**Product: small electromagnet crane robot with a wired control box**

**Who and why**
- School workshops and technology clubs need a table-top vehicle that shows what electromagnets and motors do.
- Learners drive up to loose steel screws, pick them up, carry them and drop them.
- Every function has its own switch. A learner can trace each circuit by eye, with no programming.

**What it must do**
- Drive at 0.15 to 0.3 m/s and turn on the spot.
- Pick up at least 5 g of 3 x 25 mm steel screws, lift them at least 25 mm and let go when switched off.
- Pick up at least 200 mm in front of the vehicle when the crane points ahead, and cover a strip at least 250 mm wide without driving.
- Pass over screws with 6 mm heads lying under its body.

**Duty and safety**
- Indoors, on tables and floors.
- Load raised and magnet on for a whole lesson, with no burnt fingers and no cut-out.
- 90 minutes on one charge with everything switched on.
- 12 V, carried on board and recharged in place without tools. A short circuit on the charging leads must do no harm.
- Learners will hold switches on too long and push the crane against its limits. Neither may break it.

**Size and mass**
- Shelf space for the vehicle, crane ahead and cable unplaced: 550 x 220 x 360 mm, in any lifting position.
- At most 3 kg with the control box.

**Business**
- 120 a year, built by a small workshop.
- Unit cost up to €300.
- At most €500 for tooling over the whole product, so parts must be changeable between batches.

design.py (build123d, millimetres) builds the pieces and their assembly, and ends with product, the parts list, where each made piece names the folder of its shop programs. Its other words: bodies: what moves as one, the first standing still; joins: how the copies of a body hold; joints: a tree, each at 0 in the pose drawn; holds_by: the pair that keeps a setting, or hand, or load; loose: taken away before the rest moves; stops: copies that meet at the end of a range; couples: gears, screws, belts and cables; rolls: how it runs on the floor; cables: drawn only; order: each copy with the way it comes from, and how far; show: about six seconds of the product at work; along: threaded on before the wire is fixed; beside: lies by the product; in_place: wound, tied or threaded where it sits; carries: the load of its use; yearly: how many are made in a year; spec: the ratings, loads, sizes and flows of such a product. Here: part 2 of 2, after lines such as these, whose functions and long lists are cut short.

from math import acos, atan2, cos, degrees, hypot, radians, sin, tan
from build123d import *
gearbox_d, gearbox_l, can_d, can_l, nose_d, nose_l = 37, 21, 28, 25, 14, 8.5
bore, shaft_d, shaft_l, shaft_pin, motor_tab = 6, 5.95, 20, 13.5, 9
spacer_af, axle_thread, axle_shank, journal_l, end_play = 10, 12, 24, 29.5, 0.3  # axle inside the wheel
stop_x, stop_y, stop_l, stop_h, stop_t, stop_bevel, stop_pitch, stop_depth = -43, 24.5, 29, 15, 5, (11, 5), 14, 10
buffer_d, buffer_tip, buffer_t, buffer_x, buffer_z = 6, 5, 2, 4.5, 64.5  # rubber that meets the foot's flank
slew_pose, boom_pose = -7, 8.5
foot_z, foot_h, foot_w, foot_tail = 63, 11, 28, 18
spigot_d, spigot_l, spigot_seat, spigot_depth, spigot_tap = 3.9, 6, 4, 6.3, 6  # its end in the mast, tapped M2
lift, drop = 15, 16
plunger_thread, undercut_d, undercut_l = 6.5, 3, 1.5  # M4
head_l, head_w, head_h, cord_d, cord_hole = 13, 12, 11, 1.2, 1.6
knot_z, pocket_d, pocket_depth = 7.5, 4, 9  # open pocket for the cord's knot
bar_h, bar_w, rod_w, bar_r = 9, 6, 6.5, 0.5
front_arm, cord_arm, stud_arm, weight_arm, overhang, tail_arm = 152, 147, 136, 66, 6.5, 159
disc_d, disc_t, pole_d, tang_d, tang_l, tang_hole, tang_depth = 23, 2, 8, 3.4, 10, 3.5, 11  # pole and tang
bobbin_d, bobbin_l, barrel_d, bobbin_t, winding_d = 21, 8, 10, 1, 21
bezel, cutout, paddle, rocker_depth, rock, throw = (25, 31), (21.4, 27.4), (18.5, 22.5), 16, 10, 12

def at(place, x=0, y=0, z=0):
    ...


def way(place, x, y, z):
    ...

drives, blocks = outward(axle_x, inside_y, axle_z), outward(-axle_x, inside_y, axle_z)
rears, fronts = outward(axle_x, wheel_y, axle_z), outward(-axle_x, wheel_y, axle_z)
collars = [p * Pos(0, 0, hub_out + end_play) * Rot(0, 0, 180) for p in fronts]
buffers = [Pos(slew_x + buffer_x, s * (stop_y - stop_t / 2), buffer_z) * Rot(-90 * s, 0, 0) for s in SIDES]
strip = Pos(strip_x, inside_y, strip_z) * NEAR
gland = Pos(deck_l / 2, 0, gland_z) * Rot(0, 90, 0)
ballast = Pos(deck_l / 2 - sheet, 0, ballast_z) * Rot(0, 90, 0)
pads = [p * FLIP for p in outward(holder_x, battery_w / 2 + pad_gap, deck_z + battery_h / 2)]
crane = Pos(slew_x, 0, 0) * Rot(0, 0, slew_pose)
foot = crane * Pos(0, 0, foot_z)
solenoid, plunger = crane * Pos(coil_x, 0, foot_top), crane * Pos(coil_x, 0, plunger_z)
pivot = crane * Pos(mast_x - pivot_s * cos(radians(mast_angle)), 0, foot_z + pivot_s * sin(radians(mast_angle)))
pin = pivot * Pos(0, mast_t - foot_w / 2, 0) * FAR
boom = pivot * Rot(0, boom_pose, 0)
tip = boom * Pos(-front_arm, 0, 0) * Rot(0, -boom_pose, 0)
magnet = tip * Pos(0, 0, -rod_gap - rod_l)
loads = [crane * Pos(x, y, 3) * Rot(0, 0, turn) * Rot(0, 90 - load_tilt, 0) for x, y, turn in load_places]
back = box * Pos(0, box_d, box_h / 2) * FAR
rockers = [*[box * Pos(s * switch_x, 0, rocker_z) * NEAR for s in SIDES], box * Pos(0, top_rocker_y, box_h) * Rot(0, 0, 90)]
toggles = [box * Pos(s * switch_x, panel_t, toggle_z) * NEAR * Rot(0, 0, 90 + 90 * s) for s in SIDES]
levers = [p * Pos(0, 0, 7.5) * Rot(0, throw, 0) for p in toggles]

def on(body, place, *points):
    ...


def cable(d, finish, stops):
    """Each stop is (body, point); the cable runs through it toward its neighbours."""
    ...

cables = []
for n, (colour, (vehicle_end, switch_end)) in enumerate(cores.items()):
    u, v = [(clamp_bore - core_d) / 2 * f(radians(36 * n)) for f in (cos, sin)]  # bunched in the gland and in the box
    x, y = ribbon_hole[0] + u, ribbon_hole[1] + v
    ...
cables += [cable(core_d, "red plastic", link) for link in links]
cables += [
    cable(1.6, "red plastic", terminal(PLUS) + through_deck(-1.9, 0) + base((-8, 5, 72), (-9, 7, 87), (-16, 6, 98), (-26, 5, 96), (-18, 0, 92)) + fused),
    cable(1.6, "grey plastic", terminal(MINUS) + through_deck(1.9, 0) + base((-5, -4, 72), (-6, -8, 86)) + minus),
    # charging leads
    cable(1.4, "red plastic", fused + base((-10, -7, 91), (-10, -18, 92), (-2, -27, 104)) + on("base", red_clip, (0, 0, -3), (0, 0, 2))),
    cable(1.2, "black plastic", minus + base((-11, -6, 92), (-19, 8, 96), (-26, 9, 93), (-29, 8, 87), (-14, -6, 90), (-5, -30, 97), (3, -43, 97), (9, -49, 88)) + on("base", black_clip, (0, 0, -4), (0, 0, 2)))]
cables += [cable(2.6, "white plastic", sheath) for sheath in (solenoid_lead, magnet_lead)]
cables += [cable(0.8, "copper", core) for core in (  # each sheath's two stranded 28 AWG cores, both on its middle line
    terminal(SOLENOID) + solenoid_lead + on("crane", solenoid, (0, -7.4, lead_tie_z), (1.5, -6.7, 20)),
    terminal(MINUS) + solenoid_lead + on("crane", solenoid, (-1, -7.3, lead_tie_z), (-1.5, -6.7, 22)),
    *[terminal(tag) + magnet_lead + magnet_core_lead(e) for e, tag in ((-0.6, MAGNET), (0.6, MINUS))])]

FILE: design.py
cables += [  # the lifting cord, its free end and the tails of its knot
    cable(cord_d, "white cord", on("plunger", plunger, (0, 0, knot_z + 1), (0, 0, head_h + 3))
          + on("boom", boom, (cord_arm, 0, -bar_h / 2), (cord_arm, 0, bar_h / 2), (cord_arm - 4, 1, bar_h / 2 + 1.5), (stud_arm, 2.7, bar_h / 2 + 0.8))),
    cable(cord_d, "white cord", on("boom", boom, (stud_arm, -2.7, bar_h / 2 + 0.8), (cord_arm - 3, -4.5, 2), (cord_arm + 10, -4, -18), (cord_arm + 11, -4, -39))),
    *[cable(1, "white cord", on("plunger", plunger, (0, 0, knot_z + 1), (head_l / 2, 0, knot_z), (10, 0, 2), (22, 0, z))) for z in (-4, -8)]]


# ---- Product
def copies(piece, *numbers):
    return [f"{piece}-{n}" for n in numbers or (1,)]


def each(*pieces):
    return [f"{piece}-1" for piece in pieces]


def made(name, material, finish, **more):
    return {name: {"folder": name.lower().replace(" ", "_"), "material": material, "finish": finish, **more}}


def bought(name, what, finish=None, **more):
    return {name: {"bought": what, **({"finish": finish} if finish else {}), **more}}

def thread(d, pitch, start, end, male=True):
    return [{"male": male, "d": d, "pitch": pitch, "from": start, "to": end}]


def put(names, direction=(0, 0, 1), travel=40, **more):
    return {"put": [names] if isinstance(names, str) else names, "from": direction, "travel": travel, **more}


def along_z(name, place, travel=30, sense=1):
    return put(name, way(place, 0, 0, sense), travel)


def hinge(name, parent, body, place, axis, **more):
    return {"name": name, "type": "hinge", "on": parent, "moves": body, "at": place.position, "axis": way(place, *axis), **more}


STEEL, ALUMINIUM, BROWN = "free-cutting steel 11SMnPb30", "aluminium 6061-T6", "#a55a22 plastic"
DRIVE, SLEW = "gearmotor 12 V 60 rpm 3 W, 37 mm, stall 0.3 Nm", "display-turntable gearmotor 12 V 3.5 rpm 1 W, 37 mm, with built-in slip clutch 0.3 Nm"
WHEEL = "robot kit wheel 70 x 20 with rubber tyre and 6 mm bush"
ROCKER, TOGGLE = "DPDT rocker switch, momentary centre-off, 12 V 10 A", "miniature toggle switch 12 V 3 A"
NOSE, CROSS = thread(nose_d, 1, (0, 0, 0), (0, 0, nose_l)), thread(3, 0.5, (0, -3, shaft_pin), (0, 3, shaft_pin), False)
wheel_names = ["near rear wheel", "far rear wheel", "near front wheel", "far front wheel"]
rocker_names, toggle_names = ["near drive rocker", "far drive rocker", "slew rocker"], ["lift toggle", "magnet toggle"]
buffer_edge = (buffer_x + buffer_tip / 2, stop_y - stop_t / 2 - buffer_t)
slew_limit = degrees(acos(foot_w / 2 / hypot(*buffer_edge)) - atan2(*buffer_edge))
slew_range = [-slew_limit - slew_pose, slew_limit - slew_pose]
tilt = degrees(1 / (cord_arm * cos(radians(boom_pose))))  # of the boom, for each mm of the plunger
solenoid_pull, payload = 0.17, 0.1  # newtons; the pull is even over the stroke, and rises to 0.5 at the plug
backing, aim, settle = 19, 1, 14
pick = at(magnet, z=-disc_t - bobbin_l) - loads[1].position - Vector(0, 0, 3)
lowered, raised = [{"lift": travel, "swing": -travel * tilt} for travel in (-settle, lift)]
BELOW, CRANE_NEAR, CRANE_FAR = (0, 0, -1), way(crane, 0, -1, 0), way(crane, 0, 1, 0)

product = {
    "name": "Electromagnet crane robot with wired control box",
    "yearly": 120,
    "pieces": {
        **made("Chassis", "steel DC01", "black paint"),
        **made("Axle block", "oak", "oak"),
        **made("Stub axle", STEEL, "blackened steel", threads=thread(6, 1, (0, 0, -axle_shank), (0, 0, axle_thread - axle_shank))),
        **made("Collar", STEEL, "blackened steel"),
        **made("Ballast", "mild steel S235", "black paint"),
        **made("Slew stop", "ABS", "black plastic"),
        **made("Battery wall", "PVC", "#2a2a2e plastic"),
        **made("Battery plate", "ABS", "white plastic"),
        **made("Battery pad", "foam", "black foam"),  # closed-cell EPDM sponge, 35 to 60 kPa at 25%
        **made("Foot", "ash", "ash"),
        **made("Slew hub", STEEL, "blackened steel"),
        **made("Mast", "ash", "ash"),
        **made("Post", "maple", "maple"),
        **made("Solenoid tube", "PC", "#ff5fb0 plastic"),
        **made("Plunger guide", "PC", "#ff5fb0 plastic"),
        **made("Solenoid plug", STEEL, "blackened steel"),
        **made("Coil guard", "PC", "white plastic"),
        **made("Plunger", STEEL, "blackened steel", threads=thread(4, 0.7, (0, 0, plunger_thread), (0, 0, undercut_l))),
        **made("Plunger head", "acetal (POM)", "white plastic", threads=thread(4, 0.7, (0, 0, 0), (0, 0, knot_z - 1), False)),
        **made("Boom", ALUMINIUM, "aluminium"),
        **made("Pivot pin", STEEL, "zinc steel", threads=thread(2, 0.4, (0, 0, -spigot_l), (0, 0, spigot_tap - spigot_l), False)),
        **made("Tip bush", "brass C360", "brass"),
        **made("Wedge", "rubber NR", "black rubber"),
        **made("Cord stud", ALUMINIUM, "aluminium"),
        **made("Drop rod", "PVC", BROWN),
        **made("Cheek", "PVC", BROWN),
        **made("Magnet core", STEEL, "zinc steel"),
        **made("Magnet bobbin", "PA6", "white plastic"),
        **made("Box face", "plywood", "#352e2f walnut"),  # dark veneer
        **made("Box top", "plywood", "black paint"),
        **made("Box bottom", "plywood", "black paint"),
        **made("Box end", "plywood", "black paint"),
        **made("Clamp block", "plywood", "plywood"),
        **made("Box back", "ABS", "white plastic"),
        **bought("Drive motor", DRIVE, "zinc steel", grams=100, threads=NOSE),
        **bought("Drive shaft", DRIVE, "steel", threads=CROSS),
        **bought("Slew motor", SLEW, "zinc steel", grams=100, threads=NOSE),
        **bought("Slew shaft", SLEW, "steel"),
        **bought("Motor cap", "push-on vinyl end cap for 28 mm, pierced for the leads", "#6f7880 plastic", material="TPE"),
        **bought("Wheel", WHEEL, "white plastic", material="ABS"),
        **bought("Tyre", WHEEL, "black rubber", material="rubber"),
        **bought("Hub bush", WHEEL, "nickel", material="brass C360"),
        **bought("Battery stop", "ISO4762 M5x12", "blackened steel"),
        **bought("Battery", "sealed lead-acid battery 12 V 2.3 Ah, 70 x 47 x 98", "black plastic", grams=800),
        **bought("Red clip", "insulated crocodile clip, red", "#e0453a plastic", grams=2),
        **bought("Black clip", "insulated crocodile clip, black", "black plastic", grams=2),
        **bought("Tag strip", "terminal strip with 4 solder tags, 6 A", "tin", grams=4),
        **bought("Receptacle", "insulated push-on flag terminal 4.8 x 0.8", "black plastic", grams=1),
        **bought("Fuse", "resettable fuse 1.35 A 16 V, sleeved", "black plastic", grams=1),
        **bought("Diode", "diode 1N4007 1 A", "black plastic", grams=0.3),
        **bought("Grommet", "rubber grommet for an 8 mm hole in 1.2 mm", "black rubber", material="rubber"),
        **bought("Box grommet", "rubber grommet for an 8 mm hole in 3 mm", "black rubber", material="rubber"),
        **bought("Cable clamp", "nylon P-clip, 4.5 mm", "white plastic", material="PA6"),
        **bought("Cable gland", "cable gland M12 x 1.5", "#c9cfc4 plastic", material="PA6", threads=thread(12, 1.5, (0, 0, 0), (0, 0, -8))),
        **bought("Solenoid winding", "enamelled copper wire 0.236 mm, 3400 turns, 48 ohm: coil 12 V 0.25 A, continuous duty", "copper", material="copper", grams=48),
        **bought("Magnet winding", "enamelled copper wire 0.112 mm, 1800 turns, 153 ohm: coil 12 V 0.08 A, continuous duty", "copper", material="copper", grams=7.7),
        **{name: {"bought": "cable tie 2.5 x 100", "finish": "#e8e2e0 plastic", "material": "PA6"} for name in ("Post tie", "Lead tie", "Magnet tie")},
        **bought("Counterweight", "steel hexagon nut M14", "#6f7478 steel", material="mild steel S235"),
        **bought("Plunger washer", "large washer M4, 12 x 1", "blackened steel", material="mild steel S235"),
        **bought("Rocker switch", ROCKER, "black plastic", material="PA6"),
        **bought("Rocker paddle", ROCKER, "#26282c plastic", material="PA6"),
        **bought("Toggle switch", TOGGLE, "chrome", grams=4, threads=thread(6, 0.75, (0, 0, 0), (0, 0, 9))),
        **bought("Toggle lever", TOGGLE, "chrome"),
        **bought("Toggle washer", "panel washer 6.2 x 10.5 x 0.5, sold with miniature toggles", "chrome", material="mild steel S235"),
        **bought("Toggle nut", "panel nut M6 x 0.75, 8 across flats, sold with miniature toggles", "chrome", material="brass C360", threads=thread(6, 0.75, (0, 0, 0), (0, 0, 2), False)),
        **bought("Toggle cap", "push-on vinyl cap for a miniature toggle lever", "#e0453a plastic", material="TPE"),
        **bought("Load screw", "WOOD 3x25", prop=True),
        **{name: {"bought": size} for name, size in {
            "Motor nut": "ISO4035 M14x1", "Gland nut": "ISO4035 M12x1.5", "Battery stop nut": "ISO7040 M5", "Axle nut": "ISO7040 M6",
            "Axle washer": "ISO7089 M6", "Wheel screw": "ISO7045 M3x12", "Foot screw": "ISO4026 M3x10", "Set screw": "ISO4026 M3x3",
            "Stop screw": "TAPPING 2.2x9.5", "Strip screw": "ISO7045 M2x8", "Strip nut": "ISO10511 M2", "Wall screw": "TAPPING 2.9x13", "Plate screw": "WOOD 3x16",
            "Crane screw": "WOOD 2.5x25", "Post screw": "WOOD 3x30", "Back screw": "WOOD 2.5x12", "Ballast screw": "ISO7045 M4x10", "Tip screw": "ISO7045 M2x16",
            "Clamp screw": "TAPPING 2.2x9.5", "Stop buffer": "FOOT 6x2", "Pivot screw": "ISO7045 M2x8", "Pivot clip": "DIN6799 3.2", "Pivot washer": "NYLON M4",
            "Pivot nut": "ISO10511 M2"}.items()}},
    "bodies": {
        "base": ["Chassis-1"],
        **{name: [f"{piece}-{n}" for piece in ("Wheel", "Tyre", "Hub bush", "Drive shaft", "Wheel screw")[:5 if n < 3 else 3]]
           for n, name in enumerate(wheel_names, 1)},
        "crane": each("Foot", "Slew hub", "Slew shaft", "Foot screw", "Mast", "Post", "Solenoid tube", "Plunger guide", "Solenoid plug", "Solenoid winding", "Lead tie", "Coil guard",
                      "Pivot pin", "Pivot screw", "Pivot washer", "Pivot clip", "Crane screw", "Post screw") + copies("Post tie", 1, 2),
        "plunger": each("Plunger", "Plunger washer", "Plunger head"),
        "boom": each("Boom", "Counterweight", "Wedge", "Cord stud"),
        "rod": each("Drop rod", "Tip screw", "Tip bush", "Pivot nut", "Magnet core", "Magnet bobbin", "Magnet winding", "Magnet tie") + copies("Cheek", 1, 2),
        "load": copies("Load screw", 1, 2, 3),
        **{name: [f"Rocker paddle-{n}"] for n, name in enumerate(rocker_names, 1)},
        **{name: [f"Toggle lever-{n}", f"Toggle cap-{n}"] for n, name in enumerate(toggle_names, 1)}},
    "joins": [
        *[[f"{a}-1", f"{b}-1", how] for a, b, how in (
            ("Mast", "Foot", "glue"), ("Post", "Foot", "glue"), ("Solenoid tube", "Foot", "glue"), ("Plunger guide", "Solenoid tube", "glue"),
            ("Solenoid winding", "Solenoid tube", "linked"), ("Lead tie", "Solenoid winding", "tie"),
            ("Slew hub", "Foot", "glue"), ("Coil guard", "Foot", "glue"), ("Solenoid plug", "Solenoid tube", "glue"), ("Motor cap", "Slew motor", "press"),
            ("Wedge", "Counterweight", "glue"), ("Wedge", "Boom", "glue"),  # once the balance is trimmed
            ("Pivot pin", "Mast", "glue"), ("Cord stud", "Boom", "glue"), ("Magnet core", "Drop rod", "glue"),
            ("Magnet bobbin", "Magnet core", "glue"), ("Magnet winding", "Magnet bobbin", "linked"), ("Magnet tie", "Magnet winding", "tie"),
            ("Red clip", "Battery", "rests"),  # the black one hangs on its lead
            ("Fuse", "Receptacle", "solder"), ("Box top", "Box face", "glue"), ("Box bottom", "Box face", "glue"),
            ("Clamp block", "Box end", "glue"), ("Clamp block", "Box top", "glue"))],
        *[[a, b, "glue"] for a, b in (  # threadlocker
            *zip(copies("Motor nut", 1, 2, 3), ["Drive motor-1", "Drive motor-2", "Slew motor-1"]), each("Foot screw", "Slew hub"), each("Pivot screw", "Pivot pin"),
            *[(f"{a}-{n}", f"{b}-{n}") for a, b in (("Wheel screw", "Drive shaft"), ("Set screw", "Collar"), ("Toggle nut", "Toggle switch")) for n in (1, 2)],
            *[(screw, "Ballast-1") for screw in copies("Ballast screw", 1, 2)])],
        *[[f"Post tie-{n}", other, "tie"] for n in (1, 2) for other in each("Post", "Solenoid winding")],
        *[[f"Cheek-{n}", "Drop rod-1", "glue"] for n in (1, 2)],
        *[[f"{a}-{n}", f"{b}-{n}", "glue"] for a, b in (("Battery pad", "Battery wall"), ("Stop buffer", "Slew stop")) for n in (1, 2)],
        *[[f"Receptacle-{n}", "Battery-1", "press"] for n in (1, 2)],  # a spring grip, pulled off by hand
        *[[f"Toggle cap-{n}", f"Toggle lever-{n}", "press"] for n in (1, 2)],
        *[[f"Diode-{n}", "Tag strip-1", "solder"] for n in (1, 2)],
        *[[f"Box end-{n}", other, "glue"] for n in (1, 2) for other in each("Box face", "Box top", "Box bottom")],
        *[[f"Rocker switch-{n}", panel, "snap"] for n, panel in enumerate(each("Box face", "Box face", "Box top"), 1)]],

    "joints": [
        *[{"name": name, "type": "hinge", "on": "base", "moves": name, "at": p.position, "axis": (0, -1, 0)} for name, p in zip(wheel_names, rears + fronts)],
        hinge("slew", "base", "crane", foot, (0, 0, 1), range=slew_range, holds_by=each("Slew motor", "Slew shaft")),
        # the solenoid draws the plunger down; the boom's heavy tip draws it up again
        {"name": "lift", "type": "slide", "on": "crane", "moves": "plunger", "at": plunger.position, "axis": BELOW, "range": [-drop, lift], "holds_by": "load"},
        hinge("boom", "crane", "boom", pivot, (0, 1, 0), range=[-drop * tilt, lift * tilt], holds_by="posed"),
        hinge("swing", "boom", "rod", tip, (0, 1, 0), slack=True),
        # the loose screws cling to the magnet and to each other
        {"name": "pick", "type": "slide", "on": "rod", "moves": "load", "at": loads[1].position, "axis": pick.normalized(), "range": [0, pick.length], "loose": True},
        *[hinge(name, "base", name, p, (1, 0, 0), range=[-rock, rock]) for name, p in zip(rocker_names, rockers)],
        *[hinge(name, "base", name, p, (0, -1, 0), range=[0, 2 * throw]) for name, p in zip(toggle_names, levers)]],
    "stops": [
        *[{"joint": "slew", "at": angle, "between": ["Foot-1", f"Stop buffer-{n}"]} for n, angle in enumerate(slew_range, 1)],
        {"joint": "lift", "at": -drop, "between": each("Plunger", "Plunger guide")},
        {"joint": "lift", "at": lift, "between": each("Plunger washer", "Plunger guide")}],
    "couples": [{"follows": "boom", "drive": "lift", "ratio": tilt, "cable": True}],  # the cord only pulls, and its ratio drifts a little
    "rolls": {"along": [-1, 0, 0], "wheels": [[name, f"Tyre-{n}"] for n, name in enumerate(wheel_names, 1)]},
    "cables": cables,
    "beside": copies("Load screw", 1, 2, 3),
    "carries": [{"on": ["Magnet core-1"], "newtons": payload}],
    "order": [
        put("Chassis-1"), put(each("Slew motor", "Slew shaft"), BELOW), put("Motor nut-3"), put("Motor cap-1", BELOW),
        put("Battery stop-1"), put("Battery stop nut-1", BELOW, 60),
        put(copies("Battery wall", 1, 2)), put(copies("Wall screw", 1, 2, 3, 4), BELOW, 60), *[along_z(f"Battery pad-{n}", p, 20) for n, p in enumerate(pads, 1)],
        put("Grommet-1"), along_z("Cable gland-1", gland), along_z("Gland nut-1", gland, 12, -1),
        along_z("Tag strip-1", strip, 20), along_z(copies("Strip screw", 1, 2), strip, 20, -1), along_z(copies("Strip nut", 1, 2), strip, 20),
        put(copies("Diode", 1, 2), BELOW), {"put": ["Ballast-1"], "path": [(-12, 0, 0), (0, 0, -50)]}, along_z(copies("Ballast screw", 1, 2), ballast),
        *[step for n, p in enumerate(drives, 1) for step in (
            put([f"Drive motor-{n}", f"Drive shaft-{n}"], BELOW, 50), along_z(f"Motor nut-{n}", p),
            put(f"Axle block-{n}", BELOW, 50), along_z(f"Stub axle-{n}", p), along_z(f"Axle washer-{n}", p, 12, -1), along_z(f"Axle nut-{n}", p, 12, -1))],
        *[along_z([f"{part}-{n}" for part in ("Wheel", "Tyre", "Hub bush")], p, 40) for n, p in enumerate(rears + fronts, 1)],
        put(copies("Wheel screw", 1, 2)),
        *[along_z(f"Collar-{n}", p) for n, p in enumerate(collars, 1)], *[{"put": [f"Set screw-{n}"], "path": [way(p, 0, 6, 0), way(p, 0, 0, 20)]} for n, p in enumerate(collars, 1)],
        put("Battery-1", travel=60), put("Battery plate-1"), put(copies("Plate screw", 1, 2, 3, 4)),
        {"group": "solenoid", "steps": [
            put("Solenoid tube-1"), put("Plunger guide-1"), {"put": ["Solenoid winding-1"], "in_place": "wound"},
            {"put": ["Lead tie-1"], "in_place": "tied"}, put("Plunger-1", BELOW, 130), put("Solenoid plug-1", BELOW), put("Plunger washer-1"), put("Plunger head-1")]},
        {"group": "crane", "steps": [
            put("Foot-1"), put("Slew hub-1", BELOW), put("Mast-1", CRANE_NEAR), put("Crane screw-1", CRANE_FAR), put("Post-1"), put("Post screw-1", BELOW),
            put("Pivot pin-1", CRANE_FAR), put("Pivot screw-1", CRANE_NEAR),
            put("@solenoid", CRANE_NEAR), {"put": copies("Post tie", 1, 2), "in_place": "tied"}, put("Coil guard-1", travel=140)]},
        put("@crane"), put("Foot screw-1", CRANE_FAR, 25),
        put(copies("Slew stop", 1, 2)), put(copies("Stop screw", 1, 2, 3, 4), BELOW, 60),
        *[{"put": [f"Stop buffer-{n}"], "path": [way(p, 0, 0, -1), (0, 0, 20)]} for n, p in enumerate(buffers, 1)],
        {"group": "boom", "steps": [
            put("Boom-1"), put("Counterweight-1", way(boom, 1, 0, 0), 110),
            put("Wedge-1", way(boom, 1, 0, 0)), along_z("Cord stud-1", boom)]},

        put("@boom", CRANE_FAR), put("Pivot washer-1", CRANE_FAR), put("Pivot clip-1", way(pin, -1, 0, 0), 12),
        {"group": "rod", "steps": [
            put("Magnet bobbin-1"), {"put": ["Magnet winding-1"], "in_place": "wound"}, {"put": ["Magnet tie-1"], "in_place": "tied"},
            put("Magnet core-1"), put("Drop rod-1"), put("Cheek-1", CRANE_NEAR), put("Cheek-2", CRANE_FAR)]},
        put("Tip bush-1", CRANE_NEAR), put("@rod", way(crane, -1, 0, 0)), put("Tip screw-1", CRANE_NEAR), put("Pivot nut-1", CRANE_FAR),
        {"group": "box", "steps": [
            put("Box bottom-1"), put(copies("Box end", 1, 2)), put("Box top-1"), along_z("Box face-1", rockers[0]), put("Box grommet-1"),
            *[step for n, p in enumerate(toggles, 1) for step in (
                along_z([f"Toggle {part}-{n}" for part in ("switch", "lever")], p, 70, -1), along_z(f"Toggle washer-{n}", p), along_z(f"Toggle nut-{n}", p),
                along_z(f"Toggle cap-{n}", levers[n - 1]))],
            *[along_z([f"Rocker switch-{n}", f"Rocker paddle-{n}"], p) for n, p in enumerate(rockers, 1)],
            *[along_z(name, back) for name in each("Clamp block", "Cable clamp", "Clamp screw")],
            along_z("Box back-1", back), along_z(copies("Back screw", 1, 2, 3, 4), back)]},
        put("@box", travel=80), {"group": "plus lead", "steps": [put("Receptacle-1"), put("Fuse-1")]},
        put("@plus lead", (-1, 0, 0), 12), put("Receptacle-2", (-1, 0, 0), 12), put(each("Red clip", "Black clip"), travel=60),
        put(copies("Load screw", 1, 2, 3), (0, -1, 0))],
    "show": [
        {"move": {**lowered, "roll": -backing, "slew": aim, "pick": pick.length, "magnet toggle": 2 * throw}, "seconds": 1},
        {"move": {**raised, "lift toggle": 2 * throw}, "seconds": 0.7},
        {"move": {"slew": slew_range[1], "slew rocker": rock}, "seconds": 1.7},
        {"move": {"roll": 100, "slew rocker": 0, **dict.fromkeys(rocker_names[:2], -rock)}, "seconds": 1.2},
        {"move": {**lowered, "lift toggle": 0, **dict.fromkeys(rocker_names[:2], 0)}, "seconds": 0.7},
        {"move": {"lift": 0, "swing": 0, "roll": 100 + backing, "pick": 0, "magnet toggle": 0, "lift toggle": 2 * throw}, "seconds": 0.8}],
    "spec": {"volts": 12, "watts": 11, "size": [None, None, 306], "grams": 2560,
             "loads": [{"joint": "slew", "newton_metres": 1}],  # against a stop, should the clutch stick
             "work": [{"drive": "lift", "by": "motor", "rated": solenoid_pull, "out": "boom", "travel": (lift + drop) * tilt, "newtons": payload * front_arm}]},
}
